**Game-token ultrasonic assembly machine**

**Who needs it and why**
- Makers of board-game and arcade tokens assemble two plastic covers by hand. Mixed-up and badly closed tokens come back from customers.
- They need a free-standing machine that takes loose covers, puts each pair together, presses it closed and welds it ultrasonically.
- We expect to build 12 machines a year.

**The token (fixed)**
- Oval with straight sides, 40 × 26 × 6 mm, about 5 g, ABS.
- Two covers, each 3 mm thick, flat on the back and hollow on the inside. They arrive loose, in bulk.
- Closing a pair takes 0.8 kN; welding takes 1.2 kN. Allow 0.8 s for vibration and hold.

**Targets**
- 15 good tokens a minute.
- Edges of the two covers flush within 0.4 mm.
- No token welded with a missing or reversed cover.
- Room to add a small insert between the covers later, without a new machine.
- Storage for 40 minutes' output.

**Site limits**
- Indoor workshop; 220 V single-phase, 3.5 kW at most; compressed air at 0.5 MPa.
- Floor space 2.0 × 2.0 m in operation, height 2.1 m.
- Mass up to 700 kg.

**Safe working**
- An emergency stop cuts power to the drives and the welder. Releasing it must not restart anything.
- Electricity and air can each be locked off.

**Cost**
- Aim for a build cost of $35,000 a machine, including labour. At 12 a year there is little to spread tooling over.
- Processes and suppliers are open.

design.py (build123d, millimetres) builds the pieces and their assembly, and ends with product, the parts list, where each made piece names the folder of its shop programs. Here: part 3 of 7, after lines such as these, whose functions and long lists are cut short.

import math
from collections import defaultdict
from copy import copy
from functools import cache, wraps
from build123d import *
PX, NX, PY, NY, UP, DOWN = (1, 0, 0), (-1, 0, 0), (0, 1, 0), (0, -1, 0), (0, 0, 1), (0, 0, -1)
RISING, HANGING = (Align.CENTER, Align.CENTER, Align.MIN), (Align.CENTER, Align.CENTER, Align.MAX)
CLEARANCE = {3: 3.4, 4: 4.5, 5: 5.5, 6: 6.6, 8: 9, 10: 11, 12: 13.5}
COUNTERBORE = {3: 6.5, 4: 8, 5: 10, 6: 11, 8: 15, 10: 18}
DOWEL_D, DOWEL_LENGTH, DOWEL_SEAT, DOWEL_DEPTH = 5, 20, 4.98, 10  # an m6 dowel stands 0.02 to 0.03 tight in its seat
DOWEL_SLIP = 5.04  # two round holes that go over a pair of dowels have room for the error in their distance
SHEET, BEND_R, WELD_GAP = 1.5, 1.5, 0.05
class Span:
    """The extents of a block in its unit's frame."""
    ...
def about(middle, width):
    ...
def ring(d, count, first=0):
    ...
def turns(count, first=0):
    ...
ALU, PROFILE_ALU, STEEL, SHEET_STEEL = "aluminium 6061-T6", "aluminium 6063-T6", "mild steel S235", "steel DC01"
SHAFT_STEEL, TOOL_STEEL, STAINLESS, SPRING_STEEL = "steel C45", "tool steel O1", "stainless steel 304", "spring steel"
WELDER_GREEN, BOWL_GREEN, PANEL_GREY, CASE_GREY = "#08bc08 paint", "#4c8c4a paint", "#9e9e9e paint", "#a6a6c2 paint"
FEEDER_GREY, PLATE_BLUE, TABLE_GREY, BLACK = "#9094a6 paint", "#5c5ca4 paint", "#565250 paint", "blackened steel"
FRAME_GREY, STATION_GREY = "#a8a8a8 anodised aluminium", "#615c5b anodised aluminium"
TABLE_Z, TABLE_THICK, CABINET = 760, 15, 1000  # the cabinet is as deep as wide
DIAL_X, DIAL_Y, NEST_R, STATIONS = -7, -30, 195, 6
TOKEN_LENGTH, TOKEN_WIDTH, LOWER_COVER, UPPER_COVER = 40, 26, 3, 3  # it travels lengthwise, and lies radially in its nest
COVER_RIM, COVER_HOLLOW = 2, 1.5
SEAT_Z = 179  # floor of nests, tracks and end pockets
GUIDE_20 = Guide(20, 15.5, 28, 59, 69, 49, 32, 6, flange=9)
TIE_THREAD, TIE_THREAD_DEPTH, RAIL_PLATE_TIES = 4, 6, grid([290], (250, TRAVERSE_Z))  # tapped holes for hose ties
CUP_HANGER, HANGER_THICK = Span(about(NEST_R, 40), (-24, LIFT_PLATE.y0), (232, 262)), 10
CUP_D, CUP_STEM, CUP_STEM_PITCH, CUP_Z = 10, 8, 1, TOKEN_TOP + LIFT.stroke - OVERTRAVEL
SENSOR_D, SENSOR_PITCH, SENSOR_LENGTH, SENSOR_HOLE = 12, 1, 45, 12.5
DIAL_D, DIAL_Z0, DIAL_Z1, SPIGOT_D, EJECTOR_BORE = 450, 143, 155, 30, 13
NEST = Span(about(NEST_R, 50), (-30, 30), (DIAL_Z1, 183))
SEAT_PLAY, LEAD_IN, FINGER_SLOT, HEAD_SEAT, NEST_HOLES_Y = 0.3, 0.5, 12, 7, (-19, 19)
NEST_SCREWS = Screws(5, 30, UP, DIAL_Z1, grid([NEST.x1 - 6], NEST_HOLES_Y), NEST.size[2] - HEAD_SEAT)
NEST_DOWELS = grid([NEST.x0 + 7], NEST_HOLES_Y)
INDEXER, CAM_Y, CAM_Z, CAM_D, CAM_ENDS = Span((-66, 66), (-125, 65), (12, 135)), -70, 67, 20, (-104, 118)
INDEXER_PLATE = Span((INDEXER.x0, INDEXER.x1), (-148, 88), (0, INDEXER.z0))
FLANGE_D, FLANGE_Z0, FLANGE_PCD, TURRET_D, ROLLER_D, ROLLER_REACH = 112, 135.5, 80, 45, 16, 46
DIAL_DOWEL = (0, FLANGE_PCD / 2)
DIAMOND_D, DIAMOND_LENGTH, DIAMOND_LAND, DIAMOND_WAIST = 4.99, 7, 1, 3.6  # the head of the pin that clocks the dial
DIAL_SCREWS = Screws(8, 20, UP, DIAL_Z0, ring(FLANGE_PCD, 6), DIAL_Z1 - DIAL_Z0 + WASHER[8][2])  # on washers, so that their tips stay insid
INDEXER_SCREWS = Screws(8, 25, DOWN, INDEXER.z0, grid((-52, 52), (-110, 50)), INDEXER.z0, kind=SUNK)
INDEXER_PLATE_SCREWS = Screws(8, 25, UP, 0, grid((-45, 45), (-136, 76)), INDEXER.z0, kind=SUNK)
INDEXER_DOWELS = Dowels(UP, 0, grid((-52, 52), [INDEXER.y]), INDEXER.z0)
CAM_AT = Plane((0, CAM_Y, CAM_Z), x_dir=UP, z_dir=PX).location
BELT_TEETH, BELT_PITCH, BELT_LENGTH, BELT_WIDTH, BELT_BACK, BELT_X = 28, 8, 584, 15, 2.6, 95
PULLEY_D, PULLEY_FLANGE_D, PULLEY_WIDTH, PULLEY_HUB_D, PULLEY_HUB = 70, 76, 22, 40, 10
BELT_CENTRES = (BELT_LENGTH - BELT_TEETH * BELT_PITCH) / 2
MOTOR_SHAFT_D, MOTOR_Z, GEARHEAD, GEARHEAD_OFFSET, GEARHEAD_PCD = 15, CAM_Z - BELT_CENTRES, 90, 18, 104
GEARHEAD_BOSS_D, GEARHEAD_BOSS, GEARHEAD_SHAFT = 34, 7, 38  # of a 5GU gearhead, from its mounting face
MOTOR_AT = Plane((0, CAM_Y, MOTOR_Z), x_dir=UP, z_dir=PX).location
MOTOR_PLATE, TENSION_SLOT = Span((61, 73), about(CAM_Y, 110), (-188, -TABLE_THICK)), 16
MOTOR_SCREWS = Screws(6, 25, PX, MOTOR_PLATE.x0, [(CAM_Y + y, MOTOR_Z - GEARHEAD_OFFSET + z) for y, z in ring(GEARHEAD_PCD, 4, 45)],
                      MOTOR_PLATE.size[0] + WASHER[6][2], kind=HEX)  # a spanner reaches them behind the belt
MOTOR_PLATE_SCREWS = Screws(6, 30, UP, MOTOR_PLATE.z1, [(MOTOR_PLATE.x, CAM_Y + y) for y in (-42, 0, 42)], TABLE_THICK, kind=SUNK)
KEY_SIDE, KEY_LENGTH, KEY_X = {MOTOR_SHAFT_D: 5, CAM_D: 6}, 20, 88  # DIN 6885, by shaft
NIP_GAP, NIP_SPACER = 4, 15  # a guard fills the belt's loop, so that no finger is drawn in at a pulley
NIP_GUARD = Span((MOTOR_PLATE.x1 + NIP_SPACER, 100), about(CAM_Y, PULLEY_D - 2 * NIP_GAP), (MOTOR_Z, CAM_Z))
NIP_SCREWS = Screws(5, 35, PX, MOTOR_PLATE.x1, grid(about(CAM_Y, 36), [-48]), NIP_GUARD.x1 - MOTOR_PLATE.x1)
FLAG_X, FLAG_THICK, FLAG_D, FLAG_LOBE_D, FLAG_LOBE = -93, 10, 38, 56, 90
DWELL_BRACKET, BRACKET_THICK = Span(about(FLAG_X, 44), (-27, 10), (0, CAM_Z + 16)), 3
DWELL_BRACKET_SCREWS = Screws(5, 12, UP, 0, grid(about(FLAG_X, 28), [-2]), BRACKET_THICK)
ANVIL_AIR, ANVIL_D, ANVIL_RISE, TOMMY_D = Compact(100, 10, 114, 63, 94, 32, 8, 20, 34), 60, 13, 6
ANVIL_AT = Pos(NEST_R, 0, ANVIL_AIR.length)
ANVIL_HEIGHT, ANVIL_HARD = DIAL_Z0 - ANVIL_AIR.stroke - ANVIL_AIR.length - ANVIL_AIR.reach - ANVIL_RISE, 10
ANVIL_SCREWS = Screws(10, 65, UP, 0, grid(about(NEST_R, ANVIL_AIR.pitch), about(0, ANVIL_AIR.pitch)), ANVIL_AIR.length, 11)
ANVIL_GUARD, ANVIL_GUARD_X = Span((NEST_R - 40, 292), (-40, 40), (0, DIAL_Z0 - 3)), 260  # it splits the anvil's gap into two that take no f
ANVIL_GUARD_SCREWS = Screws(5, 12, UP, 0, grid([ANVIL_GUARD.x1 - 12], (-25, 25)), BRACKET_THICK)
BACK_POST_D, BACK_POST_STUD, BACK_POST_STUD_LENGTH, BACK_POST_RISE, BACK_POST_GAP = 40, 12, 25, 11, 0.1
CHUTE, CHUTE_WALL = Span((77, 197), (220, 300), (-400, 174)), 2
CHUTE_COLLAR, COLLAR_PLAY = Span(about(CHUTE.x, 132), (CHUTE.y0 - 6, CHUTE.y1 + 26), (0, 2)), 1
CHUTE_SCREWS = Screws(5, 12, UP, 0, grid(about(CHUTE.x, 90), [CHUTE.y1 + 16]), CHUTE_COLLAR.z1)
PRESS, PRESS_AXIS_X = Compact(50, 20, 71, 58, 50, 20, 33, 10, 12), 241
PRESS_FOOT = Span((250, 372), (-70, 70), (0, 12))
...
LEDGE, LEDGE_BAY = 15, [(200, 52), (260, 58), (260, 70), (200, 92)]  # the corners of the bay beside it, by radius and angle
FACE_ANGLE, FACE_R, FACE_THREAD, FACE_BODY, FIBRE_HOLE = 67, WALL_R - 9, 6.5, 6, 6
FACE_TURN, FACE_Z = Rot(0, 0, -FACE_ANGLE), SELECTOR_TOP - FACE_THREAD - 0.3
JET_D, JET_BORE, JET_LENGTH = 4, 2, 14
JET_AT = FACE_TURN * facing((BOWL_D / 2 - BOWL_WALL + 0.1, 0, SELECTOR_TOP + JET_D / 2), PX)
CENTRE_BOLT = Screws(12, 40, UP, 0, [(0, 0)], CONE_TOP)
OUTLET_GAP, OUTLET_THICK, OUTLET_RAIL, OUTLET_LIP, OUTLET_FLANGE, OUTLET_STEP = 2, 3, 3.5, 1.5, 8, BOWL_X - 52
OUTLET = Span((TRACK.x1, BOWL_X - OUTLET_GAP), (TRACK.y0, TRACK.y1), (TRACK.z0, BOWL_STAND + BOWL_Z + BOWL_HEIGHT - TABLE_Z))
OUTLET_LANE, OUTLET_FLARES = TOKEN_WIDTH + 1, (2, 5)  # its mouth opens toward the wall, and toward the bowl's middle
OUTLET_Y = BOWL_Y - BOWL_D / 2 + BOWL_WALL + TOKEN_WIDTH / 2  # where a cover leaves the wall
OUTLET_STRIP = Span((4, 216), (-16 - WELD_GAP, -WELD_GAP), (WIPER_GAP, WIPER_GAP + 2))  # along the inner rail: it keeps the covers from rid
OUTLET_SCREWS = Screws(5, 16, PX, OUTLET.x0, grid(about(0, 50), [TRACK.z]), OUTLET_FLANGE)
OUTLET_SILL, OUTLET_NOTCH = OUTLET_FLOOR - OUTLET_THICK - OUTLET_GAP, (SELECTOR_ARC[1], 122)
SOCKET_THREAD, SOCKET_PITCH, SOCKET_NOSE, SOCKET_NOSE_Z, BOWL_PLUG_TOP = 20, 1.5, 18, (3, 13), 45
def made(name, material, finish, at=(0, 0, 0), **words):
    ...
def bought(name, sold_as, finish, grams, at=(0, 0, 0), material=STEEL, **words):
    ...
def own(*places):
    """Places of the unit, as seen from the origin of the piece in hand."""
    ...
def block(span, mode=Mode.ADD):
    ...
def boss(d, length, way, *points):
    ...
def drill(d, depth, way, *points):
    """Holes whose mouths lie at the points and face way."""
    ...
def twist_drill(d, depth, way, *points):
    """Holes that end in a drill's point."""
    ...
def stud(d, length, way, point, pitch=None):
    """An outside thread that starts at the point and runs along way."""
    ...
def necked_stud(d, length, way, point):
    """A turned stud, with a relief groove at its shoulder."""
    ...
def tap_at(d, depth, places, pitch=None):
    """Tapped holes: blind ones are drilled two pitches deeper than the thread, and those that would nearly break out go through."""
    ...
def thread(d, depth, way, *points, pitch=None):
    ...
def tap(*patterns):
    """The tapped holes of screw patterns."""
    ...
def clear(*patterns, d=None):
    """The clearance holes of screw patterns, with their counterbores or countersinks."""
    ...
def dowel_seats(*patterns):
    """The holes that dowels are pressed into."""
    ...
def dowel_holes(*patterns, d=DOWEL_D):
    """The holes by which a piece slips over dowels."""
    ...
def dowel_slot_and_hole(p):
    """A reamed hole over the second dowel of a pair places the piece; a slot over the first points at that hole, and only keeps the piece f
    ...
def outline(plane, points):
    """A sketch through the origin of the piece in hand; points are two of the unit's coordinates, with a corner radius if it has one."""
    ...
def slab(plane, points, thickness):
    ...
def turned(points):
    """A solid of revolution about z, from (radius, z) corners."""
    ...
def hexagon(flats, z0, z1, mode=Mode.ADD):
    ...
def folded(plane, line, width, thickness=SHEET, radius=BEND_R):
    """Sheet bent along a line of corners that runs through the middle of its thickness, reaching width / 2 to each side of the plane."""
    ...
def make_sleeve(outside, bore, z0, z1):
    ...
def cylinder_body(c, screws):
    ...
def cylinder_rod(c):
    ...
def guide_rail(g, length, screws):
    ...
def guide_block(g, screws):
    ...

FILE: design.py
@bought("Suction cup", "suction cup 10 mm, NBR, on a sprung stem M8x1", "nickel", 14, material="brass C360")
def make_suction_cup():
    """Cup and stem give 6 mm under the lift; they are drawn as one stiff piece"""
    neck = CUP_HANGER.z0 - CUP_Z
    with BuildPart() as part:
        turned([(CUP_D / 2 - 0.6, 0), (CUP_D / 2, 0), (2.5, 4), (3.5, 5), (3.5, 9), (2, 9), (2, neck), (0, neck), (0, 3), (1.5, 3)])
        hexagon(10, neck - 4, neck)
        stud(CUP_STEM, 18, UP, (0, 0, neck), CUP_STEM_PITCH)
    return part.part


def barrel_sensor():
    with BuildPart() as part:
        stud(SENSOR_D, SENSOR_LENGTH - 5, DOWN, (0, 0, 0), SENSOR_PITCH)
        boss(SENSOR_D - 3, SENSOR_LENGTH, DOWN, (0, 0, 0))
    return part.part


@bought("Nest sensor", "narrow-beam light sensor M12x1 with background suppression, 24 V PNP", "nickel", 25, material="brass C360")
def make_nest_sensor():
    return barrel_sensor()


# Dial and its drive
@made("Dial", ALU, "#6e6464 anodised aluminium", (0, 0, DIAL_Z0))
def make_dial():
    thick = DIAL_Z1 - DIAL_Z0
    at_nests = lambda points: [(turn * Pos(x, y, DIAL_Z1)).position for turn in turns(STATIONS) for x, y in points]
    with BuildPart() as part:
        Cylinder(DIAL_D / 2, thick, align=RISING)
        Hole(SPIGOT_D / 2)
        clear(DIAL_SCREWS)
        tap(NEST_SCREWS.moved(*turns(STATIONS)))
        drill(DOWEL_SEAT, thick, UP, (*DIAL_DOWEL, DIAL_Z1), *at_nests(NEST_DOWELS))
        drill(EJECTOR_BORE + 1, thick, UP, *at_nests([(NEST_R, 0)]))
    return part.part


@bought("Diamond pin", f"hardened diamond locating pin {DOWEL_D} x {DOWEL_LENGTH}, m6 shank, g6 head", "steel", 3, material=TOOL_STEEL)
def make_diamond_pin():
    """Its two lands lie along the dial's rim and clock it; toward the spigot the head is relieved."""
    side = [(DIAMOND_D / 2, -DIAMOND_LAND / 2), (DIAMOND_D / 2, DIAMOND_LAND / 2), (0, DIAMOND_WAIST / 2)]
    with BuildPart() as part:
        with BuildSketch():
            Polygon(*side, *((-x, -y) for x, y in side), align=None)
            Circle(DIAMOND_D / 2, mode=Mode.INTERSECT)
        extrude(amount=DIAMOND_LENGTH)
        boss(DOWEL_D, DOWEL_LENGTH - DIAMOND_LENGTH, UP, (0, 0, DIAMOND_LENGTH))
    return part.part


@made("Nest", TOOL_STEEL, "#6666b0 steel", NEST)
def make_nest():
    with BuildPart() as part:
        Box(*NEST.size)
        with BuildSketch(Plane.XY.offset(NEST.size[2] / 2)):  # the seat, and a slot across it for the fingers; one floor bears the whole seam
            SlotOverall(TOKEN_LENGTH + SEAT_PLAY, TOKEN_WIDTH + SEAT_PLAY)
            Rectangle(FINGER_SLOT, NEST.size[1])
        extrude(amount=SEAT_Z - NEST.z1, mode=Mode.SUBTRACT)
        with BuildSketch(Plane.XY.offset(NEST.size[2] / 2)):  # open seats for the screw heads
            with Locations(*((f.position.X - NEST.x + 5, f.position.Y) for f in NEST_SCREWS.faces)):
                SlotCenterToCenter(10, COUNTERBORE[NEST_SCREWS.d])
        extrude(amount=-HEAD_SEAT, mode=Mode.SUBTRACT)
        chamfer(part.faces().group_by(Axis.Z)[-1].edges(), LEAD_IN)
        clear(NEST_SCREWS)
        drill(DOWEL_SLIP, NEST.size[2], UP, *((x, y, NEST.z1) for x, y in NEST_DOWELS))
        drill(EJECTOR_BORE, NEST.size[2], UP, (NEST_R, 0, NEST.z1))
    return part.part


def token(thick, open_side=None):
    """A cover is dished toward its open side, and its rim has a tongue or groove with an energy director; the rim is drawn flat"""
    with BuildPart() as part:
        with BuildSketch():
            SlotOverall(TOKEN_LENGTH, TOKEN_WIDTH)
        extrude(amount=thick)
        if open_side:
            with BuildSketch(Plane.XY.offset(thick if open_side == UP else 0)):
                SlotOverall(TOKEN_LENGTH - 2 * COVER_RIM, TOKEN_WIDTH - 2 * COVER_RIM)
            extrude(amount=COVER_HOLLOW, both=True, mode=Mode.SUBTRACT)
    return part.part


@bought("Lower cover", "token lower cover, the customer's moulding", "#e8e4d8 plastic", 2, material="ABS", prop=True)
def make_lower_cover():
    return token(LOWER_COVER, UP)


@bought("Upper cover", "token upper cover, the customer's moulding", "#e8e4d8 plastic", 2, material="ABS", prop=True)
def make_upper_cover():
    return token(UPPER_COVER, DOWN)


@bought("Token", "game token, the customer's two mouldings", "#e8e4d8 plastic", 5, material="ABS", prop=True)
def make_token():
    return token(LOWER_COVER + UPPER_COVER)


INDEXER_NAME = "globoidal cam indexer gearbox 70DF, 6 stops"
TURRET_BEARING, CAM_BEARING, SEAL = (TURRET_D, 75, 20), (25, 47, 15), 7  # tapered rollers 32009 and 32005; lip seals
TURRET_BEARINGS_Z, CAM_BEARINGS_X, CAM_HALF = (22, 100), (-55, 40), 30


def keyway(place, shaft_d, length, reach):
    """A keyway along the x axis, at the top of a shaft; reach is its run along the hub, or 0 in the shaft."""
    x, y, z = (place * Pos(0, 0, KEY_X)).position
    block(Span(about(x, reach or length), about(y, KEY_SIDE[shaft_d]), about(z + shaft_d / 2 - 0.5, KEY_SIDE[shaft_d])), Mode.SUBTRACT)


@bought("Indexer housing", INDEXER_NAME, "#0a0ab4 paint", 10500, INDEXER, "cast iron")
def make_indexer_housing():
    with BuildPart() as part:
        Box(*INDEXER.size)
        chamfer(part.edges().filter_by(Axis.Z), 6)
        drill(2 * ROLLER_REACH + 20, 56, UP, (0, 0, 99))  # oil bath
        block(Span((CAM_BEARINGS_X[0] + CAM_BEARING[2], CAM_BEARINGS_X[1]), (-112, -20), about(CAM_Z, 84)), Mode.SUBTRACT)
        drill(TURRET_BEARING[1], TURRET_BEARINGS_Z[1] + TURRET_BEARING[2] - TURRET_BEARINGS_Z[0], DOWN, (0, 0, TURRET_BEARINGS_Z[0]))
        drill(TURRET_BEARING[1] - 10, 20, UP, (0, 0, INDEXER.z1))
        drill(CAM_BEARING[1], -2 * CAM_BEARINGS_X[0], NX, (CAM_BEARINGS_X[0], CAM_Y, CAM_Z))
        drill(CAM_BEARING[1] - 7, INDEXER.size[0], NX, (INDEXER.x0, CAM_Y, CAM_Z))
        boss(20, 5, NY, (0, INDEXER.y0, 115), (0, INDEXER.y0, 70), (0, INDEXER.y0, 30))  # filler, sight glass, drain
        tap(INDEXER_SCREWS)
        dowel_holes(INDEXER_DOWELS)
    return part.part


@bought("Indexer turret", INDEXER_NAME, "steel", 3000)
def make_indexer_turret():
    with BuildPart() as part:
        boss(TURRET_D, FLANGE_Z0 - TURRET_BEARINGS_Z[0] - 1, DOWN, (0, 0, FLANGE_Z0))
        boss(FLANGE_D, DIAL_Z0 - FLANGE_Z0, UP, (0, 0, FLANGE_Z0))
        boss(SPIGOT_D - 0.03, 10, UP, (0, 0, DIAL_Z0))
        boss(64, TURRET_BEARINGS_Z[1] - TURRET_BEARINGS_Z[0] - TURRET_BEARING[2], DOWN, (0, 0, TURRET_BEARINGS_Z[1]))
        with Locations(*(turn * Pos(0, 0, CAM_Z) * Rot(0, 90, 0) for turn in turns(STATIONS))):
            Cylinder(ROLLER_D / 2, ROLLER_REACH, align=RISING)
        tap(DIAL_SCREWS)
        drill(DOWEL_D, DIAL_Z0 - FLANGE_Z0, UP, (*DIAL_DOWEL, DIAL_Z0))
    return part.part


@bought("Indexer camshaft", INDEXER_NAME, "#0a0ab4 steel", 1700, (0, CAM_Y, CAM_Z))
def make_indexer_camshaft():
    throat = ROLLER_REACH + 1.5  # the cam is drawn to the root of its rib
    rim = -CAM_Y - math.sqrt(throat**2 - CAM_HALF**2)
    with BuildPart() as part:
        with BuildSketch():
            with BuildLine():
                Polyline((CAM_HALF, rim), (CAM_HALF, 0), (-CAM_HALF, 0), (-CAM_HALF, rim))
                ThreePointArc((-CAM_HALF, rim), (0, -CAM_Y - throat), (CAM_HALF, rim))
            make_face()
        revolve(axis=Axis.X)
        for d, (x0, x1) in ((CAM_D, CAM_ENDS), (CAM_BEARING[0], (INDEXER.x0, INDEXER.x1)), (32, about(0, 2 * CAM_BEARINGS_X[1]))):
            boss(d, x1 - x0, PX, (x0, CAM_Y, CAM_Z))
        keyway(CAM_AT, CAM_D, KEY_LENGTH, 0)
    return part.part


@bought("Turret bearing", INDEXER_NAME, "steel", 340)
def make_turret_bearing():
    return make_sleeve(TURRET_BEARING[1], TURRET_BEARING[0] + 0.04, 0, TURRET_BEARING[2])


@bought("Camshaft bearing", INDEXER_NAME, "steel", 110)
def make_camshaft_bearing():
    return make_sleeve(CAM_BEARING[1], CAM_BEARING[0] + 0.04, 0, CAM_BEARING[2])


@bought("Turret seal", INDEXER_NAME, "black rubber", 20, material="rubber NBR")
def make_turret_seal():
    return make_sleeve(TURRET_BEARING[1] - 10, TURRET_D, 0, SEAL)


@bought("Camshaft seal", INDEXER_NAME, "black rubber", 10, material="rubber NBR")
def make_camshaft_seal():
    return make_sleeve(CAM_BEARING[1] - 7, CAM_BEARING[0], 0, SEAL)


@made("Indexer plate", STEEL, BLACK, INDEXER_PLATE)
def make_indexer_plate():
    with BuildPart() as part:
        Box(*INDEXER_PLATE.size)
        chamfer(part.edges().filter_by(Axis.Z), 6)
        clear(INDEXER_SCREWS, INDEXER_PLATE_SCREWS, INDEXER_DOWELS)
    return part.part


MOTOR_NAME = "gear motor 220 V 120 W, 90 frame, 15:1, with electromagnetic brake"
MOTOR_AXIS = (CAM_Y, MOTOR_Z - GEARHEAD_OFFSET)
MOTOR_BOX = Span((-110, -50), (CAM_Y + 40, CAM_Y + 75), about(MOTOR_AXIS[1], 50))


@bought("Gear motor", MOTOR_NAME, "#c8c8c0 paint", 5400, (MOTOR_PLATE.x0, *MOTOR_AXIS), ALU)
def make_gear_motor():
    with BuildPart() as part:
        block(Span((MOTOR_PLATE.x0 - 75, MOTOR_PLATE.x0), about(MOTOR_AXIS[0], GEARHEAD), about(MOTOR_AXIS[1], GEARHEAD)))
        fillet(part.edges().filter_by(Axis.X), 6)
        boss(GEARHEAD - 2, 200, NX, (MOTOR_PLATE.x0, *MOTOR_AXIS))
        boss(GEARHEAD - 12, 250, NX, (MOTOR_PLATE.x0, *MOTOR_AXIS))  # brake
        block(MOTOR_BOX)
        boss(GEARHEAD_BOSS_D, GEARHEAD_BOSS, PX, (MOTOR_PLATE.x0, CAM_Y, MOTOR_Z))
        drill(MOTOR_SHAFT_D + 0.05, 40 + GEARHEAD_BOSS, PX, (MOTOR_PLATE.x0 + GEARHEAD_BOSS, CAM_Y, MOTOR_Z))
        drill(44, 16.1, PX, (MOTOR_PLATE.x0 - 11.95, CAM_Y, MOTOR_Z))
        tap(MOTOR_SCREWS)
    return part.part


@bought("Gear motor shaft", MOTOR_NAME, "steel", 280, (0, CAM_Y, MOTOR_Z))
def make_gear_motor_shaft():
    with BuildPart() as part:
        boss(MOTOR_SHAFT_D, GEARHEAD_SHAFT + 38, PX, (MOTOR_PLATE.x0 - 38, CAM_Y, MOTOR_Z))
        boss(42, 16, NX, (MOTOR_PLATE.x0 - 12, CAM_Y, MOTOR_Z))
        keyway(MOTOR_AT, MOTOR_SHAFT_D, KEY_LENGTH, 0)
    return part.part


@made("Motor plate", ALU, STATION_GREY, MOTOR_PLATE)
def make_motor_plate():
    with BuildPart() as part:
        Box(*MOTOR_PLATE.size)
        with BuildSketch(Plane.YZ):  # upright slots, to tension the belt
            with Locations(*((f.position.Y - MOTOR_PLATE.y, f.position.Z - MOTOR_PLATE.z) for f in MOTOR_SCREWS.faces)):
                SlotCenterToCenter(TENSION_SLOT, CLEARANCE[MOTOR_SCREWS.d], rotation=90)
            with Locations((0, MOTOR_Z - MOTOR_PLATE.z)):
                SlotCenterToCenter(TENSION_SLOT, GEARHEAD_BOSS_D + 2, rotation=90)
        extrude(amount=MOTOR_PLATE.size[0], both=True, mode=Mode.SUBTRACT)
        tap(MOTOR_PLATE_SCREWS, NIP_SCREWS)
    return part.part


@made("Nip guard", ALU, STATION_GREY, NIP_GUARD)
def make_nip_guard():
    with BuildPart() as part:
        with BuildSketch(Plane.YZ) as section:
            Rectangle(*NIP_GUARD.size[1:])
            with GridLocations(0, BELT_CENTRES, 1, 2):
                Circle(PULLEY_D / 2 + NIP_GAP, mode=Mode.SUBTRACT)
            fillet(section.vertices(), 1)
        extrude(amount=NIP_GUARD.size[0] / 2, both=True)
        clear(NIP_SCREWS)
    return part.part


@bought("Guard spacer", f"spacer sleeve 12 x 5.3 x {NIP_SPACER}", "aluminium", 5, material=ALU)
def make_guard_spacer():
    return make_sleeve(12, 5.3, 0, NIP_SPACER)


PULLEY_HUB_X = BELT_X - PULLEY_WIDTH / 2 - PULLEY_HUB / 2


def pulley(bore, flanged):
    """About the x axis, in the middle of its hub's set screw."""
    start = PULLEY_HUB / 2
    with BuildPart() as part:
        with BuildSketch(Plane.YZ.offset(start)):
            Circle(PULLEY_D / 2)
            with PolarLocations(PULLEY_D / 2 - 0.8, BELT_TEETH):
                Circle(2.6, mode=Mode.SUBTRACT)
        extrude(amount=PULLEY_WIDTH)
        if flanged:
            boss(PULLEY_FLANGE_D, 2, PX, (start, 0, 0), (start + PULLEY_WIDTH - 2, 0, 0))
        boss(PULLEY_HUB_D, PULLEY_HUB, NX, (start, 0, 0))
        drill(bore, 50, NX, (-start, 0, 0))
        thread(5, PULLEY_HUB_D / 2, NY, (0, -PULLEY_HUB_D / 2, 0))
        keyway(Plane((-KEY_X, 0, 0), x_dir=UP, z_dir=PX).location, bore, 0, 100)
    return part.part


@bought("Camshaft pulley", f"timing pulley HTD 8M, {BELT_TEETH} teeth, no flanges, keyed bore {CAM_D}", "aluminium", 210, material=ALU)
def make_camshaft_pulley():
    """The belt is hung on the motor's pulley, and then slides onto this one from the side."""
    return pulley(CAM_D, False)


@bought("Motor pulley", f"timing pulley HTD 8M, {BELT_TEETH} teeth, keyed bore {MOTOR_SHAFT_D}", "aluminium", 220, material=ALU)
def make_motor_pulley():
    return pulley(MOTOR_SHAFT_D, True)


def make_key(side):
    with BuildPart() as part:
        Box(KEY_LENGTH, side, side)
    return part.part


for key_side in KEY_SIDE.values():
    bought(f"Key {key_side}", f"parallel key DIN 6885 {key_side} x {key_side} x {KEY_LENGTH}", "steel", key_side - 1)(lambda side=key_side: make_key(side))


@bought("Belt", f"timing belt HTD {BELT_LENGTH}-8M-{BELT_WIDTH}, polyurethane", "#d8d8d8 plastic", 50, (BELT_X, CAM_Y, CAM_Z - BELT_CENTRES / 2), "TPU")
def make_belt():
    """Its teeth lie in the pulleys' grooves; only its back is drawn"""
    with BuildPart() as part:
        with BuildSketch(Plane.YZ):
            SlotCenterToCenter(BELT_CENTRES, PULLEY_D + 2 * BELT_BACK, rotation=90)
            SlotCenterToCenter(BELT_CENTRES, PULLEY_D, rotation=90, mode=Mode.SUBTRACT)
        extrude(amount=BELT_WIDTH / 2, both=True)
    return part.part

@made("Dwell flag", STEEL, BLACK)
def make_dwell_flag():
    with BuildPart() as part:
        with BuildSketch():
            Circle(FLAG_LOBE_D / 2)
            with Locations(Rot(0, 0, 90 - FLAG_LOBE / 2)):
                Rectangle(FLAG_LOBE_D, FLAG_LOBE_D, align=Align.MIN, mode=Mode.INTERSECT)
            Circle(FLAG_D / 2)
        extrude(amount=FLAG_THICK / 2, both=True)
        fillet(part.edges().filter_by(Axis.Z).filter_by(lambda e: e.center().Y > 1).sort_by(Axis.Y)[:2], 4)
        Hole(CAM_D / 2)
        thread(5, FLAG_D / 2, NY, (0, -FLAG_D / 2, 0))
    return part.part


@made("Dwell bracket", STEEL, BLACK, (DWELL_BRACKET.x, 0, 0))
def make_dwell_bracket():
    b, mid = DWELL_BRACKET, BRACKET_THICK / 2
    with BuildPart() as part:
        folded(Plane.YZ, [(b.y1, mid), (b.y0 + mid, mid), (b.y0 + mid, b.z1)], b.size[0], BRACKET_THICK, BRACKET_THICK + 1)
        clear(DWELL_BRACKET_SCREWS)
        drill(SENSOR_HOLE, BRACKET_THICK, NY, (FLAG_X, b.y0, CAM_Z))
    return part.part


@bought("Dwell switch", "inductive proximity switch M12x1, 24 V PNP", "nickel", 25, material="brass C360")
def make_dwell_switch():
    return barrel_sensor()


@bought("Anvil cylinder", ANVIL_AIR.name, "aluminium", 1700, material=ALU)
def make_anvil_cylinder():
    return cylinder_body(ANVIL_AIR, ANVIL_SCREWS.moved(ANVIL_AT.inverse()))


@bought("Anvil rod", ANVIL_AIR.name, "chrome", 750)
def make_anvil_rod():
    return cylinder_rod(ANVIL_AIR)


@made("Anvil", "alloy steel 42CrMo4", BLACK)
def make_anvil():
    r, height = ANVIL_D / 2, ANVIL_HEIGHT
    with BuildPart() as part:
        turned([(0, 0), (r - 1, 0), (r, 1), (r, height - 2), (r - 2, height), (0, height)])
        thread(ANVIL_AIR.thread, ANVIL_AIR.thread_length - ANVIL_RISE + 6, DOWN, (0, 0, 0))
        twist_drill(TOMMY_D, 12, PX, (r, 0, 12))
    return part.part


@made("Anvil guard", STEEL, BLACK)
def make_anvil_guard():
    g, mid = ANVIL_GUARD, BRACKET_THICK / 2
    with BuildPart() as part:
        folded(Plane.XZ, [(g.x1, mid), (ANVIL_GUARD_X, mid), (ANVIL_GUARD_X, g.z1 - mid), (g.x0, g.z1 - mid)], g.size[1], BRACKET_THICK, BRACKET_THICK + 1)
        clear(ANVIL_GUARD_SCREWS)
        drill(ANVIL_D + 2, BRACKET_THICK, UP, (NEST_R, 0, g.z1))
    return part.part


@made("Back post", SHAFT_STEEL, BLACK)
def make_back_post():
    r, height = BACK_POST_D / 2, DIAL_Z0 - BACK_POST_GAP - BACK_POST_RISE
    with BuildPart() as part:
        turned([(0, 0), (r - 1, 0), (r, 1), (r, height - 2), (r - 2, height), (0, height)])
        necked_stud(BACK_POST_STUD, BACK_POST_STUD_LENGTH, DOWN, (0, 0, 0))
        twist_drill(TOMMY_D, 12, PY, (0, r, 30))
    return part.part


@made("Chute", STAINLESS, "#747474 stainless steel", CHUTE)
def make_chute():
    with BuildPart() as part:
        with BuildSketch():
            RectangleRounded(CHUTE.size[0], CHUTE.size[1], 2 * CHUTE_WALL)
            RectangleRounded(CHUTE.size[0] - 2 * CHUTE_WALL, CHUTE.size[1] - 2 * CHUTE_WALL, CHUTE_WALL, mode=Mode.SUBTRACT)
        extrude(amount=CHUTE.size[2] / 2, both=True)
    return part.part


@made("Chute collar", STAINLESS, "#747474 stainless steel", (CHUTE.x, CHUTE.y, CHUTE_COLLAR.z))
def make_chute_collar():
    with BuildPart() as part:
        block(CHUTE_COLLAR)
        fillet(part.edges().filter_by(Axis.Z), 3)
        with BuildSketch(), Locations((0, WELD_GAP - COLLAR_PLAY / 2)):  # the tube lies against the side that is screwed down
            RectangleRounded(CHUTE.size[0] + COLLAR_PLAY, CHUTE.size[1] + COLLAR_PLAY, 2 * CHUTE_WALL)
        extrude(amount=CHUTE_COLLAR.size[2], both=True, mode=Mode.SUBTRACT)
        clear(CHUTE_SCREWS)
    return part.part


# Seating press
@made("Press foot", STEEL, BLACK, PRESS_FOOT)
def make_press_foot():
    with BuildPart() as part:
        Box(*PRESS_FOOT.size)
        chamfer(part.edges().filter_by(Axis.Z), 5)
        dowel_slot_and_hole(PRESS_FOOT_DOWELS)
        dowel_seats(PRESS_UPRIGHT_DOWELS)
        clear(PRESS_FOOT_SCREWS, PRESS_UPRIGHT_SCREWS, PRESS_RIB_FOOT_SCREW.moved(*PRESS_RIBS))
    return part.part


@made("Press upright", ALU, STATION_GREY, PRESS_UPRIGHT)
def make_press_upright():
    with BuildPart() as part:
        Box(*PRESS_UPRIGHT.size)
        tap(PRESS_UPRIGHT_SCREWS, PRESS_TOP_SCREWS)
        dowel_holes(PRESS_UPRIGHT_DOWELS, d=DOWEL_SLIP)
        clear(PRESS_RIB_SCREWS.moved(*PRESS_RIBS), GUSSET_BACK_SCREW.moved(*GUSSETS), PRESS_RAIL_SCREWS.moved(PRESS_RAIL_AT))
    return part.part


@made("Press rib", ALU, STATION_GREY, PRESS_RIB)
def make_press_rib():
    with BuildPart() as part:
        slab(Plane.XZ, PRESS_RIB_OUTLINE, PRESS_RIB.size[1])
        tap(PRESS_RIB_SCREWS, PRESS_RIB_FOOT_SCREW, AMPLIFIER_SCREW.moved(PRESS_AMPLIFIER))
    return part.part


@made("Press gusset", ALU, STATION_GREY, GUSSET)
def make_press_gusset():
    with BuildPart() as part:
        slab(Plane.XZ, GUSSET_OUTLINE, GUSSET.size[1])
        tap(GUSSET_BACK_SCREW, GUSSET_TOP_SCREW)
    return part.part


@made("Press top", ALU, STATION_GREY, PRESS_TOP)
def make_press_top():
    with BuildPart() as part:
        Box(*PRESS_TOP.size)
        chamfer(part.edges().filter_by(Axis.Z).group_by(Axis.X)[0], 10)
        tap(PRESS_SCREWS.moved(PRESS_AT))
        for way, y in ((NY, PRESS_TOP.y0), (PY, PRESS_TOP.y1)):
            thread(TIE_THREAD, TIE_THREAD_DEPTH, way, (PRESS_TIE_X, y, PRESS_TOP.z))
        clear(PRESS_TOP_SCREWS, GUSSET_TOP_SCREW.moved(*GUSSETS))
        drill(PRESS.rod + 4, PRESS_TOP.size[2], UP, PRESS_AT.position)
    return part.part


@made("Press slide", ALU, STATION_GREY, PRESS_SLIDE)
def make_press_slide():
    with BuildPart() as part:
        Box(*PRESS_SLIDE.size)
        tap(FLANGE_BLOCK_SCREWS.moved(PRESS_BLOCK_AT), ROD_BLOCK_SCREWS, PUNCH_PLATE_SCREWS)
        clear(SLIDE_RIB_SCREW)
    return part.part


@made("Rod block", STEEL, BLACK, ROD_BLOCK)
def make_rod_block():
    with BuildPart() as part:
        Box(*ROD_BLOCK.size)
        clear(ROD_BLOCK_SCREWS)
        thread(PRESS.thread, PRESS.thread_length, UP, (PRESS_AXIS_X, 0, ROD_BLOCK.z1))
    return part.part


@made("Punch plate", ALU, STATION_GREY, PUNCH_PLATE)
def make_punch_plate():
    with BuildPart() as part:
        Box(*PUNCH_PLATE.size)
        chamfer(part.edges().filter_by(Axis.Z).group_by(Axis.X)[0], 8)
        clear(PUNCH_PLATE_SCREWS, SLIDE_RIB_FOOT_SCREW)
        thread(PUNCH_STUD, PUNCH_STUD_LENGTH, DOWN, (NEST_R, 0, PUNCH_PLATE.z0))
        thread(FIBRE_D, PUNCH_PLATE.size[2], UP, COVER_CHECK)
    return part.part


@made("Slide rib", ALU, STATION_GREY, SLIDE_RIB)
def make_slide_rib():
    with BuildPart() as part:
        slab(Plane.XZ, SLIDE_RIB_OUTLINE, SLIDE_RIB.size[1])
        tap(SLIDE_RIB_SCREW, SLIDE_RIB_FOOT_SCREW)
    return part.part


@made("Punch", "alloy steel 42CrMo4", "#7474bc steel")
def make_punch():
    r, height = PUNCH_D / 2, PUNCH_PLATE.z0 - PUNCH_Z
    with BuildPart() as part:
        turned([(0, 0), (r - 0.5, 0), (r, 0.5), (r, height), (0, height)])
        necked_stud(PUNCH_STUD, PUNCH_STUD_LENGTH, UP, (0, 0, height))
    return part.part


@bought("Press cylinder", PRESS.name, "aluminium", 520, material=ALU)
def make_press_cylinder():
    return cylinder_body(PRESS, PRESS_SCREWS)


@bought("Press rod", PRESS.name, "chrome", 260)
def make_press_rod():
    return cylinder_rod(PRESS)


@bought("Press rail", "linear guide EGW20CA on a 140 rail", "steel", 290)
def make_press_rail():
    return guide_rail(GUIDE_20, PRESS_RAIL, PRESS_RAIL_SCREWS)


@bought("Press block", "linear guide EGW20CA on a 140 rail", "steel", 320)
def make_press_block():
    return guide_block(GUIDE_20, FLANGE_BLOCK_SCREWS)


# Feeders
@made("Pocket base", ALU, "#900c90 anodised aluminium", POCKET_BASE)
def make_pocket_base():
    with BuildPart() as part:
        Box(*POCKET_BASE.size)
        chamfer(part.edges().filter_by(Axis.Z), 5)
        dowel_slot_and_hole(POCKET_BASE_DOWELS)
        dowel_seats(POCKET_POST_DOWELS)
        clear(POCKET_BASE_SCREWS, POCKET_POST_SCREWS)
    return part.part


@made("Pocket post", ALU, "#50904e anodised aluminium", POCKET_POST)
def make_pocket_post():
    with BuildPart() as part:
        Box(*POCKET_POST.size)
        tap(POCKET_POST_SCREWS, END_POCKET_SCREWS, AMP_BRACKET_SCREWS)
        dowel_holes(POCKET_POST_DOWELS, END_POCKET_DOWELS)
    return part.part


@made("End pocket", STAINLESS, "#94765a stainless steel", END_POCKET)
def make_end_pocket():
    with BuildPart() as part:
        Box(*END_POCKET.size)
        block(Span((POCKET_FACE, END_POCKET.x1), (END_POCKET.y0, END_POCKET.y1), (POCKET_LEDGE, END_POCKET.z1)), Mode.SUBTRACT)
        with BuildSketch(Plane.XY.offset(END_POCKET.size[2] / 2)), Locations((PICK_X + SEAT_PLAY / 2 - END_POCKET.x, 0)):
            SlotOverall(TOKEN_LENGTH + SEAT_PLAY, TOKEN_WIDTH + SEAT_PLAY)
        extrude(amount=SEAT_Z - STEP - END_POCKET.z1, mode=Mode.SUBTRACT)
        dowel_seats(END_POCKET_DOWELS)
        clear(END_POCKET_SCREWS)
        thread(FIBRE_D, FIBRE_THREAD, DOWN, (FIBRE_X, 0, END_POCKET.z0))
    return part.part


@made("Amplifier bracket", STEEL, "#96568e paint", AMP_BRACKET)
def make_amplifier_bracket():
    with BuildPart() as part:
        slab(Plane.XZ, AMP_BRACKET_OUTLINE, BRACKET_THICK)
        clear(AMP_BRACKET_SCREWS)
        tap(AMPLIFIER_SCREWS)
    return part.part


@bought("Fibre amplifier", "fibre-optic sensor amplifier with a set level and delay, 24 V PNP", "#b0b0b0 plastic", 20, AMPLIFIER, "ABS")
def make_fibre_amplifier():
    with BuildPart() as part:
        Box(*AMPLIFIER.size)
        fillet(part.edges().filter_by(Axis.Y), 2)
        clear(AMPLIFIER_SCREW)
    return part.part


@bought("Fibre head", "reflective fibre-optic head M4", "nickel", 3, material="brass C360")
def make_fibre_head():
    with BuildPart() as part:
        stud(FIBRE_D, FIBRE_THREAD, UP, (0, 0, 0))
        hexagon(FIBRE_FLATS, -3, 0)
        boss(3, FIBRE_TAIL, DOWN, (0, 0, 0))
    return part.part


@bought("Face head", "reflective fibre-optic head M4, right-angled", "nickel", 3, material="brass C360")
def make_face_head():
    with BuildPart() as part:
        Box(FACE_BODY, FACE_BODY, FACE_BODY, align=HANGING)
        stud(FIBRE_D, FACE_THREAD, UP, (0, 0, 0))
    return part.part


@made("Track", STAINLESS, "#9498a8 stainless steel", TRACK)
def make_track():
    with BuildPart() as part:
        Box(*TRACK.size)
        side = [(TRACK.x0, LANE / 2), (TRACK.x1 - FLARE_LENGTH, LANE / 2), (TRACK.x1, LANE / 2 + TRACK_FLARE)]
        extrude(Pos(0, 0, SEAT_Z - TRACK.z) * outline(Plane.XY, [(x, -y) for x, y in side] + side[::-1]), TRACK.z1 - SEAT_Z, mode=Mode.SUBTRACT)
        block(Span(about(PICK_X, FINGER_SLOT), (TRACK.y0, TRACK.y1), (SEAT_Z, TRACK.z1)), Mode.SUBTRACT)
        block(Span((TRACK.x0, END_POCKET.x1 + POCKET_GAP), (TRACK.y0, TRACK.y1), (TRACK.z0, POCKET_LEDGE + POCKET_GAP)), Mode.SUBTRACT)
        tap(STRIP_SCREWS.moved(Location(), TRACK_TURN), OUTLET_SCREWS)
        thread(FIBRE_D, SEAT_Z - TRACK.z0, DOWN, (TRACK_FULL_X, 0, TRACK.z0))
        clear(TRACK_SCREWS)
    return part.part


@made("Track strip", STEEL, BOWL_GREEN, TRACK_STRIP)
def make_track_strip():
    with BuildPart() as part:
        Box(*TRACK_STRIP.size)
        clear(STRIP_SCREWS)
    return part.part


@made("Track plate", STEEL, FEEDER_GREY, TRACK_PLATE)
def make_track_plate():
    with BuildPart() as part:
        Box(*TRACK_PLATE.size)
        drill(CLEARANCE[TRACK_SCREWS.d], TRACK_PLATE.size[2], DOWN, *(f.position for f in TRACK_SCREWS.faces))
    return part.part


@made("Feeder base", STEEL, FEEDER_GREY, FEEDER_BASE)
def make_feeder_base():
    with BuildPart() as part:
        Box(*FEEDER_BASE.size)
        chamfer(part.edges().filter_by(Axis.Z), 8)
        clear(FEEDER_BASE_SCREWS)
        thread(FEEDER_STUD, FEEDER_BASE.z1, UP, *((x, y, FEEDER_BASE.z1) for x, y in FEEDER_STUDS))
    return part.part


@made("Feeder deck", STEEL, FEEDER_GREY, FEEDER_DECK)
def make_feeder_deck():
    d, narrow = FEEDER_DECK, FEEDER_DECK.y1 - DECK_STEP
    side = [(d.x0, narrow - 8), (d.x0 + 8, narrow), *zip(DECK_STEPS_X, (narrow, d.y1, d.y1, narrow)), (d.x1 - 8, narrow), (d.x1, narrow - 8)]
    with BuildPart() as part:
        slab(Plane.XY, [(x, -y) for x, y in side] + side[::-1], d.size[2])
        tap(LEAD_CLIP_SCREW)
        clear(FEEDER_BLOCK_SCREWS)
        drill(CLEARANCE[FEEDER_STUD], FEEDER_DECK.size[2], UP, *((x, y, FEEDER_DECK.z1) for x, y in FEEDER_STUDS))
    return part.part


@made("Feeder weight", STEEL, FEEDER_GREY, FEEDER_WEIGHT)
def make_feeder_weight():
    with BuildPart() as part:
        Box(*FEEDER_WEIGHT.size)
        clear(FEEDER_BLOCK_SCREWS)
    return part.part


@made("Feeder block", STEEL, FEEDER_GREY, FEEDER_BLOCK)
def make_feeder_block():
    with BuildPart() as part:
        slab(Plane.XZ, FEEDER_BLOCK_OUTLINE, FEEDER_BLOCK.size[1])
        tap(FEEDER_BLOCK_SCREWS, FEEDER_MAGNET_SCREWS, FEEDER_LEAF_LOW.moved(*FEEDER_LEAVES_AT), *FEEDER_COVER_SCREWS, FEEDER_EARTH)
    return part.part


@made("Feeder bar", STEEL, FEEDER_GREY, FEEDER_BAR)
def make_feeder_bar():
    with BuildPart() as part:
        slab(Plane.XZ, FEEDER_BAR_OUTLINE, FEEDER_BAR.size[1])
        tap(TRACK_SCREWS, FEEDER_LEAF_HIGH.moved(*FEEDER_LEAVES_AT))
    return part.part


@made("Feeder leaf", SPRING_STEEL, BLACK, FEEDER_LEAF)
def make_feeder_leaf():
    with BuildPart() as part:
        Box(*FEEDER_LEAF.size)
        fillet(part.edges().filter_by(Axis.Z), 2)
        clear(FEEDER_LEAF_LOW, FEEDER_LEAF_HIGH, d=FEEDER_LEAF_LOW.d + LEAF_PLAY)
    return part.part


@made("Feeder cover", SHEET_STEEL, FEEDER_GREY, FEEDER_COVER)
def make_feeder_cover():
    with BuildPart() as part:
        slab(Plane.XZ, FEEDER_COVER_OUTLINE, SHEET)
        with BuildSketch(Plane.XZ):
            for x, z, d in FEEDER_COVER_HOLES:
                with Locations((x - FEEDER_COVER.x, z - FEEDER_COVER.z)):
                    Circle(d / 2)
            with Locations(*((x - FEEDER_COVER.x, z - FEEDER_COVER.z) for x, z in FEEDER_COVER_SLOTS)):
                SlotOverall(15, 5)
        extrude(amount=SHEET, both=True, mode=Mode.SUBTRACT)
        clear(FEEDER_COVER_SCREWS[0].moved(FEEDER_COVERS[1]))
    return part.part


def magnet(span, screws, foot):
    """An E core in its coil, poles up, on a foot that reaches past its two screws."""
    ends = Wire.make_polygon([f.position for f in screws.faces], close=False).bounding_box()
    with BuildPart() as part:
        block(Span((span.x0, span.x1), about(span.y, 0.6 * span.size[1]), (span.z0, span.z1)))
        block(Span(about(span.x, 0.7 * span.size[0]), (span.y0, span.y1), about(span.z, 0.6 * span.size[2])))
        block(Span(about(span.x, ends.size.X + foot), about(span.y, ends.size.Y + foot), (span.z0, span.z0 + screws.through - SHIM)))
        clear(screws)
    return part.part


def shim(span, screws, way):
    """Its slots are open along way, so that it is changed with the magnet's screws slack."""
    reach = max(span.size)
    with BuildPart() as part:
        Box(*span.size)
        with BuildSketch(), Locations(*(Pos(f.position + Vector(way) * reach / 2 - span.centre) for f in screws.faces)):
            SlotCenterToCenter(reach, CLEARANCE[screws.d], rotation=90 * way[1])
        extrude(amount=2 * SHIM, both=True, mode=Mode.SUBTRACT)
    return part.part


@made("Feeder shim", SHEET_STEEL, BLACK, FEEDER_SHIM)
def make_feeder_shim():
    return shim(FEEDER_SHIM, FEEDER_MAGNET_SCREWS, PY)


@made("Bowl shim", SHEET_STEEL, BLACK, BOWL_SHIM)
def make_bowl_shim():
    return shim(BOWL_SHIM, BOWL_MAGNET_SCREWS, PX)


def grommet(bore, hole, sheet):
    """Its tapered nose is pushed through the sheet, and catches behind it."""
    r, neck = bore / 2, hole / 2
    with BuildPart() as part:
        turned([(r, -2), (neck - 0.5, -2), (neck + 0.7, 0), (neck, 0), (neck, sheet), (neck + 2, sheet), (neck + 2, sheet + 2, 1), (r, sheet + 2)])
    return part.part


@bought("Grommet", f"open rubber grommet for a {FEEDER_COVER_HOLES[1][2]} mm hole", "black rubber", 1, material="rubber NBR")
def make_grommet():
    return grommet(GROMMET_BORE, FEEDER_COVER_HOLES[1][2], SHEET)


@bought("Fibre grommet", f"open rubber grommet for a {FIBRE_HOLE} mm hole", "black rubber", 0.3, material="rubber NBR")
def make_fibre_grommet():
    return grommet(FIBRE_HOLE / 2, FIBRE_HOLE, BOWL_WALL)


@bought("Lead clip", f"P-clip for a {FEEDER_LEAD_D} mm lead and an M{LEAD_CLIP_SCREW.d} screw", "black plastic", 1, material="PA6")
def make_lead_clip():
    r = (FEEDER_LEAD_D + CLIP_THICK) / 2
    with BuildPart() as part:
        block(Span(about(0, 10), (-CLIP_REACH, 5), (0, CLIP_THICK)))
        boss(2 * r, 10, PX, (-5, -CLIP_REACH, r))
        drill(FEEDER_LEAD_D, 10, PX, (5, -CLIP_REACH, r))
        Hole(CLEARANCE[LEAD_CLIP_SCREW.d] / 2)
    return part.part


@bought("Feeder magnet", "vibrator electromagnet 220 V 50 Hz 25 VA", "#303030 paint", 230, FEEDER_MAGNET)
def make_feeder_magnet():
    return magnet(FEEDER_MAGNET, FEEDER_MAGNET_SCREWS, 10)


@bought("Bowl magnet", "vibrator electromagnet 220 V 50 Hz 150 VA", "#303030 paint", 2100, BOWL_MAGNET)
def make_bowl_magnet():
    return magnet(BOWL_MAGNET, BOWL_MAGNET_SCREWS, 18)


@bought("Rubber foot", "conical rubber buffer 36 x 25, 45 Shore, M8 stud and M8 socket", "#4c8c4a rubber", 45, material="rubber NR")
def make_rubber_foot():
    with BuildPart() as part:
        Cone(BUFFER_TIP_D / 2, BUFFER_D / 2, BUFFER_HEIGHT, align=RISING)
        stud(BUFFER_STUD, BUFFER_STUD_LENGTH, UP, (0, 0, BUFFER_HEIGHT))
        thread(BUFFER_STUD, 12, DOWN, (0, 0, 0))
    return part.part


def base_recess(below=0):
    """The hollow that is cast in the underside of a bowl's base, from z = -below."""
    rim = lambda z: RECESS_D / 2 - z * math.tan(math.radians(RECESS_DRAFT))
    with BuildPart() as recess:
        with BuildSketch(Plane.XZ) as section:
            Polygon((0, -below), (rim(-below), -below), (rim(RECESS_DEPTH), RECESS_DEPTH), (0, RECESS_DEPTH), align=None)
            fillet(section.vertices().group_by(Axis.Y)[-1].sort_by(Axis.X)[-1], RECESS_R)
        revolve(axis=Axis.Z)
    return recess.part


@made("Bowl base", "cast iron", BOWL_GREEN, (0, 0, BUFFER_HEIGHT))
def make_bowl_base():
    recess = base_recess()
    with BuildPart() as part:
        Cylinder(BOWL_BASE_D / 2, BOWL_BASE_Z1 - BUFFER_HEIGHT, align=RISING)
        add(recess, mode=Mode.SUBTRACT)
        tap(LEAF_BLOCK_SCREWS.moved(*turns(3)), BOWL_MAGNET_SCREWS, DRIVE_COVER_SCREWS, BOWL_EARTH)
        thread(BUFFER_STUD, BUFFER_STUD_LENGTH + 3, DOWN, *((x, y, BUFFER_HEIGHT) for x, y in BUFFERS))
        tap_at(BOWL_GLAND, BOWL_BASE_Z1, [BOWL_GLAND_AT], 1.5)
    return part.part


@made("Leaf block", STEEL, BLACK, LEAF_BLOCK)
def make_leaf_block():
    lean = math.radians(BOWL_LEAN)
    face = [((z - BOWL_LEAF_Z) * math.tan(lean) + BOWL_LEAF.z1 / math.cos(lean), z) for z in (LEAF_BLOCK.z1, LEAF_BLOCK.z0)]
    with BuildPart() as part:
        slab(Plane.YZ, [(LEAF_BLOCK.y1, LEAF_BLOCK.z0), (LEAF_BLOCK.y1, LEAF_BLOCK.z1), *face], LEAF_BLOCK.size[0])
        tap(LEAF_SCREW.moved(LEAF_AT))
        clear(LEAF_BLOCK_SCREWS)
    return part.part


@made("Bowl leaf", SPRING_STEEL, BLACK)
def make_bowl_leaf():
    with BuildPart() as part:
        Box(*BOWL_LEAF.size, align=RISING)
        fillet(part.edges().filter_by(Axis.Z), 2)
        with GridLocations(0, BOWL_LEAF_HOLES, 1, 2):
            Hole((LEAF_SCREW.d + LEAF_PLAY) / 2)
    return part.part


@made("Leaf pad", STEEL, BLACK)
def make_leaf_pad():
    with BuildPart() as part:
        Box(*LEAF_PAD.size, align=RISING)
        fillet(part.edges().filter_by(Axis.Z), 2)
        Hole(CLEARANCE[LEAF_SCREW.d] / 2)
    return part.part

@made("Drive plate", ALU, "aluminium", (0, 0, DRIVE_PLATE_Z0))
def make_drive_plate():
    with BuildPart() as part:
        Cylinder(DRIVE_PLATE_D / 2, BOWL_Z - DRIVE_PLATE_Z0, align=RISING)
        tap(LEAF_BLOCK_SCREWS.moved(LEAF_FLIP).moved(*turns(3)), ARMATURE_SCREWS, CENTRE_BOLT.moved(Pos(0, 0, BOWL_Z)))
        drill(DOWEL_SEAT, BOWL_Z - DRIVE_PLATE_Z0, UP, (*CLOCK_PINS[0], BOWL_Z))
    return part.part


@made("Armature", STEEL, BLACK, (0, 0, DRIVE_PLATE_Z0))
def make_armature():
    with BuildPart() as part:
        Cylinder(ARMATURE_D / 2, ARMATURE_THICK, align=HANGING)
        clear(ARMATURE_SCREWS)
    return part.part


def shell(d, thick, height, seam):
    """A rolled band whose seam lies toward +y."""
    Cylinder(d / 2, height, align=RISING)
    Hole(d / 2 - thick)
    with Locations((0, d / 2)):
        Box(seam, 4 * thick, height, align=RISING, mode=Mode.SUBTRACT)


@made("Drive cover", SHEET_STEEL, BOWL_GREEN, (0, 0, BUFFER_HEIGHT))
def make_drive_cover():
    """Its seam is open, so that it springs over the base."""
    with BuildPart() as part:
        shell(DRIVE_D, SHEET, DRIVE_COVER_Z1 - BUFFER_HEIGHT, DRIVE_COVER_SEAM)
        clear(DRIVE_COVER_SCREWS)
    return part.part


def clockwise(r, angle):
    return ring(2 * r, 1, -angle)[0]


def wedge(first, last, mode=Mode.ADD):
    """A sector of a bowl's sketch, between two angles."""
    Polygon((0, 0), clockwise(BOWL_D, last), clockwise(BOWL_D, first), align=None, mode=mode)


@made("Bowl floor", STAINLESS, BOWL_GREEN)
def make_bowl_floor():
    """The spiral begins in its notch, a step below its face."""
    start = SELECTOR_ARC[0]
    with BuildPart() as part:
        Cylinder(WALL_R, BOWL_FLOOR, align=RISING)
        with BuildSketch():
            wedge(start - math.degrees(2 * WELD_GAP / SPIRAL_R), start + SPIRAL_SUNK)
            Circle(WALL_R - SPIRAL_WIDTH - WELD_GAP, mode=Mode.SUBTRACT)
        extrude(amount=BOWL_FLOOR, mode=Mode.SUBTRACT)
        Hole(CLEARANCE[CENTRE_BOLT.d] / 2)
        with Locations(*CLOCK_PINS):
            Hole(DOWEL_D / 2)
    return part.part


@made("Bowl wall", STAINLESS, BOWL_GREEN)
def make_bowl_wall():
    with BuildPart() as part:
        shell(BOWL_D, BOWL_WALL, BOWL_HEIGHT, DRIVE_COVER_SEAM)
        with BuildSketch(Plane.XY.offset(OUTLET_SILL)):
            wedge(*OUTLET_NOTCH)
        extrude(amount=BOWL_HEIGHT, mode=Mode.SUBTRACT)
        out = clockwise(BOWL_D / 2, FACE_ANGLE)
        for d, z in ((JET_D + 2 * WELD_GAP, JET_AT.position.Z), (FIBRE_HOLE, FACE_Z - FACE_BODY / 2)):
            drill(d, 2 * BOWL_WALL, (*clockwise(1, FACE_ANGLE), 0), (*out, z))
    return part.part


CONE_SLOPE = math.atan2(CONE_TOP - SHEET - BOWL_FLOOR - 0.1, CONE_R - CONE_FLAT)
CONE_MANDREL = [(CLEARANCE[CENTRE_BOLT.d] / 2, CONE_TOP - SHEET), (CONE_FLAT, CONE_TOP - SHEET), (CONE_R, BOWL_FLOOR + 0.1)]


@made("Bowl cone", STAINLESS, BOWL_GREEN)
def make_bowl_cone():
    rim = (CONE_R + SHEET * math.sin(CONE_SLOPE), CONE_MANDREL[2][1] + SHEET * math.cos(CONE_SLOPE))
    with BuildPart() as part:
        turned([*CONE_MANDREL, rim, (CONE_FLAT + SHEET * math.tan(CONE_SLOPE / 2), CONE_TOP), (CONE_MANDREL[0][0], CONE_TOP)])
    return part.part


@made("Bowl hub", STAINLESS, "stainless steel", (0, 0, BOWL_FLOOR))
def make_bowl_hub():
    return make_sleeve(HUB_D, CLEARANCE[CENTRE_BOLT.d], BOWL_FLOOR, CONE_TOP - SHEET)


@made("Bowl spiral", STAINLESS, BOWL_GREEN, (0, 0, SPIRAL_TOP[0] - SPIRAL_THICK / 2))
def make_bowl_spiral():
    with BuildPart() as part:
        with BuildLine() as climb:
            Helix(SPIRAL_PITCH, SPIRAL_TURNS * SPIRAL_PITCH, SPIRAL_R, lefthand=True)
        with BuildSketch(Plane(climb.line @ 0, x_dir=PX, z_dir=climb.line % 0)):
            Rectangle(SPIRAL_WIDTH, SPIRAL_THICK)
        sweep(is_frenet=True)
    return part.part


@made("Wiper", STAINLESS, BOWL_GREEN, (SPIRAL_R, 0, 0))
def make_wiper():
    with BuildPart() as part:
        extrude(outline(Plane.XY, WIPER), WIPER_THICK)
        with own((0, 0, 0)):
            Cylinder(WALL_R, WIPER_THICK, align=RISING, mode=Mode.INTERSECT)
    return part.part


@made("Selector", STAINLESS, BOWL_GREEN, (0, 0, SELECTOR_TOP))
def make_selector():
    with BuildSketch() as bay:
        Polygon(*(clockwise(*corner) for corner in LEDGE_BAY[::-1]), align=None)
        Circle(WALL_R - LEDGE, mode=Mode.INTERSECT)
    with BuildPart() as part:
        with BuildSketch():
            Circle(WALL_R)
            Circle(WALL_R - SPIRAL_WIDTH, mode=Mode.SUBTRACT)
            wedge(SELECTOR_ARC[0] + math.degrees(2 * WELD_GAP / SPIRAL_R), SELECTOR_ARC[1], Mode.INTERSECT)
            add(bay.sketch, mode=Mode.SUBTRACT)
        extrude(amount=-SELECTOR_THICK)
        thread(FIBRE_D, SELECTOR_THICK, UP, (*clockwise(FACE_R, FACE_ANGLE), SELECTOR_TOP))
    return part.part


@made("Air jet", STAINLESS, BOWL_GREEN)
def make_air_jet():
    return make_sleeve(JET_D, JET_BORE, 0, JET_LENGTH)


@made("Level outlet", STAINLESS, BOWL_GREEN, OUTLET)
def make_level_outlet():
    """The channel that leads from the bowl's selector to the track."""
    o, half, floor, flange = OUTLET, OUTLET_LANE / 2, SEAT_Z + STEP, OUTLET.x0 + OUTLET_FLANGE
    outer, inner, side = OUTLET_Y - half - OUTLET_FLARES[0], OUTLET_Y + half + OUTLET_FLARES[1], half + OUTLET_RAIL
    throat, middle = o.x1 - FLARE_LENGTH, OUTLET_Y * (1 - FLARE_LENGTH / o.size[0])
    with BuildPart() as part:
        slab(Plane.XY, [(o.x0, o.y0), (flange, o.y0), (flange, -side, 3.5), (OUTLET_STEP, -side), (OUTLET_STEP, outer - OUTLET_LIP, 4), (o.x1, outer - OUTLET_LIP),
                        (o.x1, inner + OUTLET_LIP), (flange, side, 3.5), (flange, o.y1), (o.x0, o.y1)], o.size[2])
        block(Span((flange, o.x1), (o.y0, o.y1), (o.z0, floor - OUTLET_THICK)), Mode.SUBTRACT)
        lane = [(o.x0, -half), (throat, middle - half), (o.x1, outer), (o.x1, inner), (throat, middle + half), (o.x0, half)]
        extrude(Pos(0, 0, floor - o.z) * outline(Plane.XY, lane), o.z1 - floor, mode=Mode.SUBTRACT)
        clear(OUTLET_SCREWS)
    return part.part


@made("Outlet strip", STAINLESS, BOWL_GREEN, OUTLET_STRIP)
def make_outlet_strip():
    with BuildPart() as part:
        Box(*OUTLET_STRIP.size)
        fillet(part.edges().filter_by(Axis.Z).group_by(Axis.Y)[0], 4)
    return part.part


SOCKET_NAME = "3-pole connector 250 V 6 A with an earth pin and a screw ring"


@bought("Bowl socket", f"panel socket M{SOCKET_THREAD}x{SOCKET_PITCH} of a {SOCKET_NAME}", "nickel", 30, material="brass C360")
def make_bowl_socket():
    low, top = SOCKET_NOSE_Z
    with BuildPart() as part:
        hexagon(SOCKET_THREAD + 4, 0, low)
        stud(SOCKET_THREAD, TABLE_THICK - 1, DOWN, (0, 0, 0), SOCKET_PITCH)
        stud(SOCKET_NOSE, top - low, UP, (0, 0, low), 1)
    return part.part
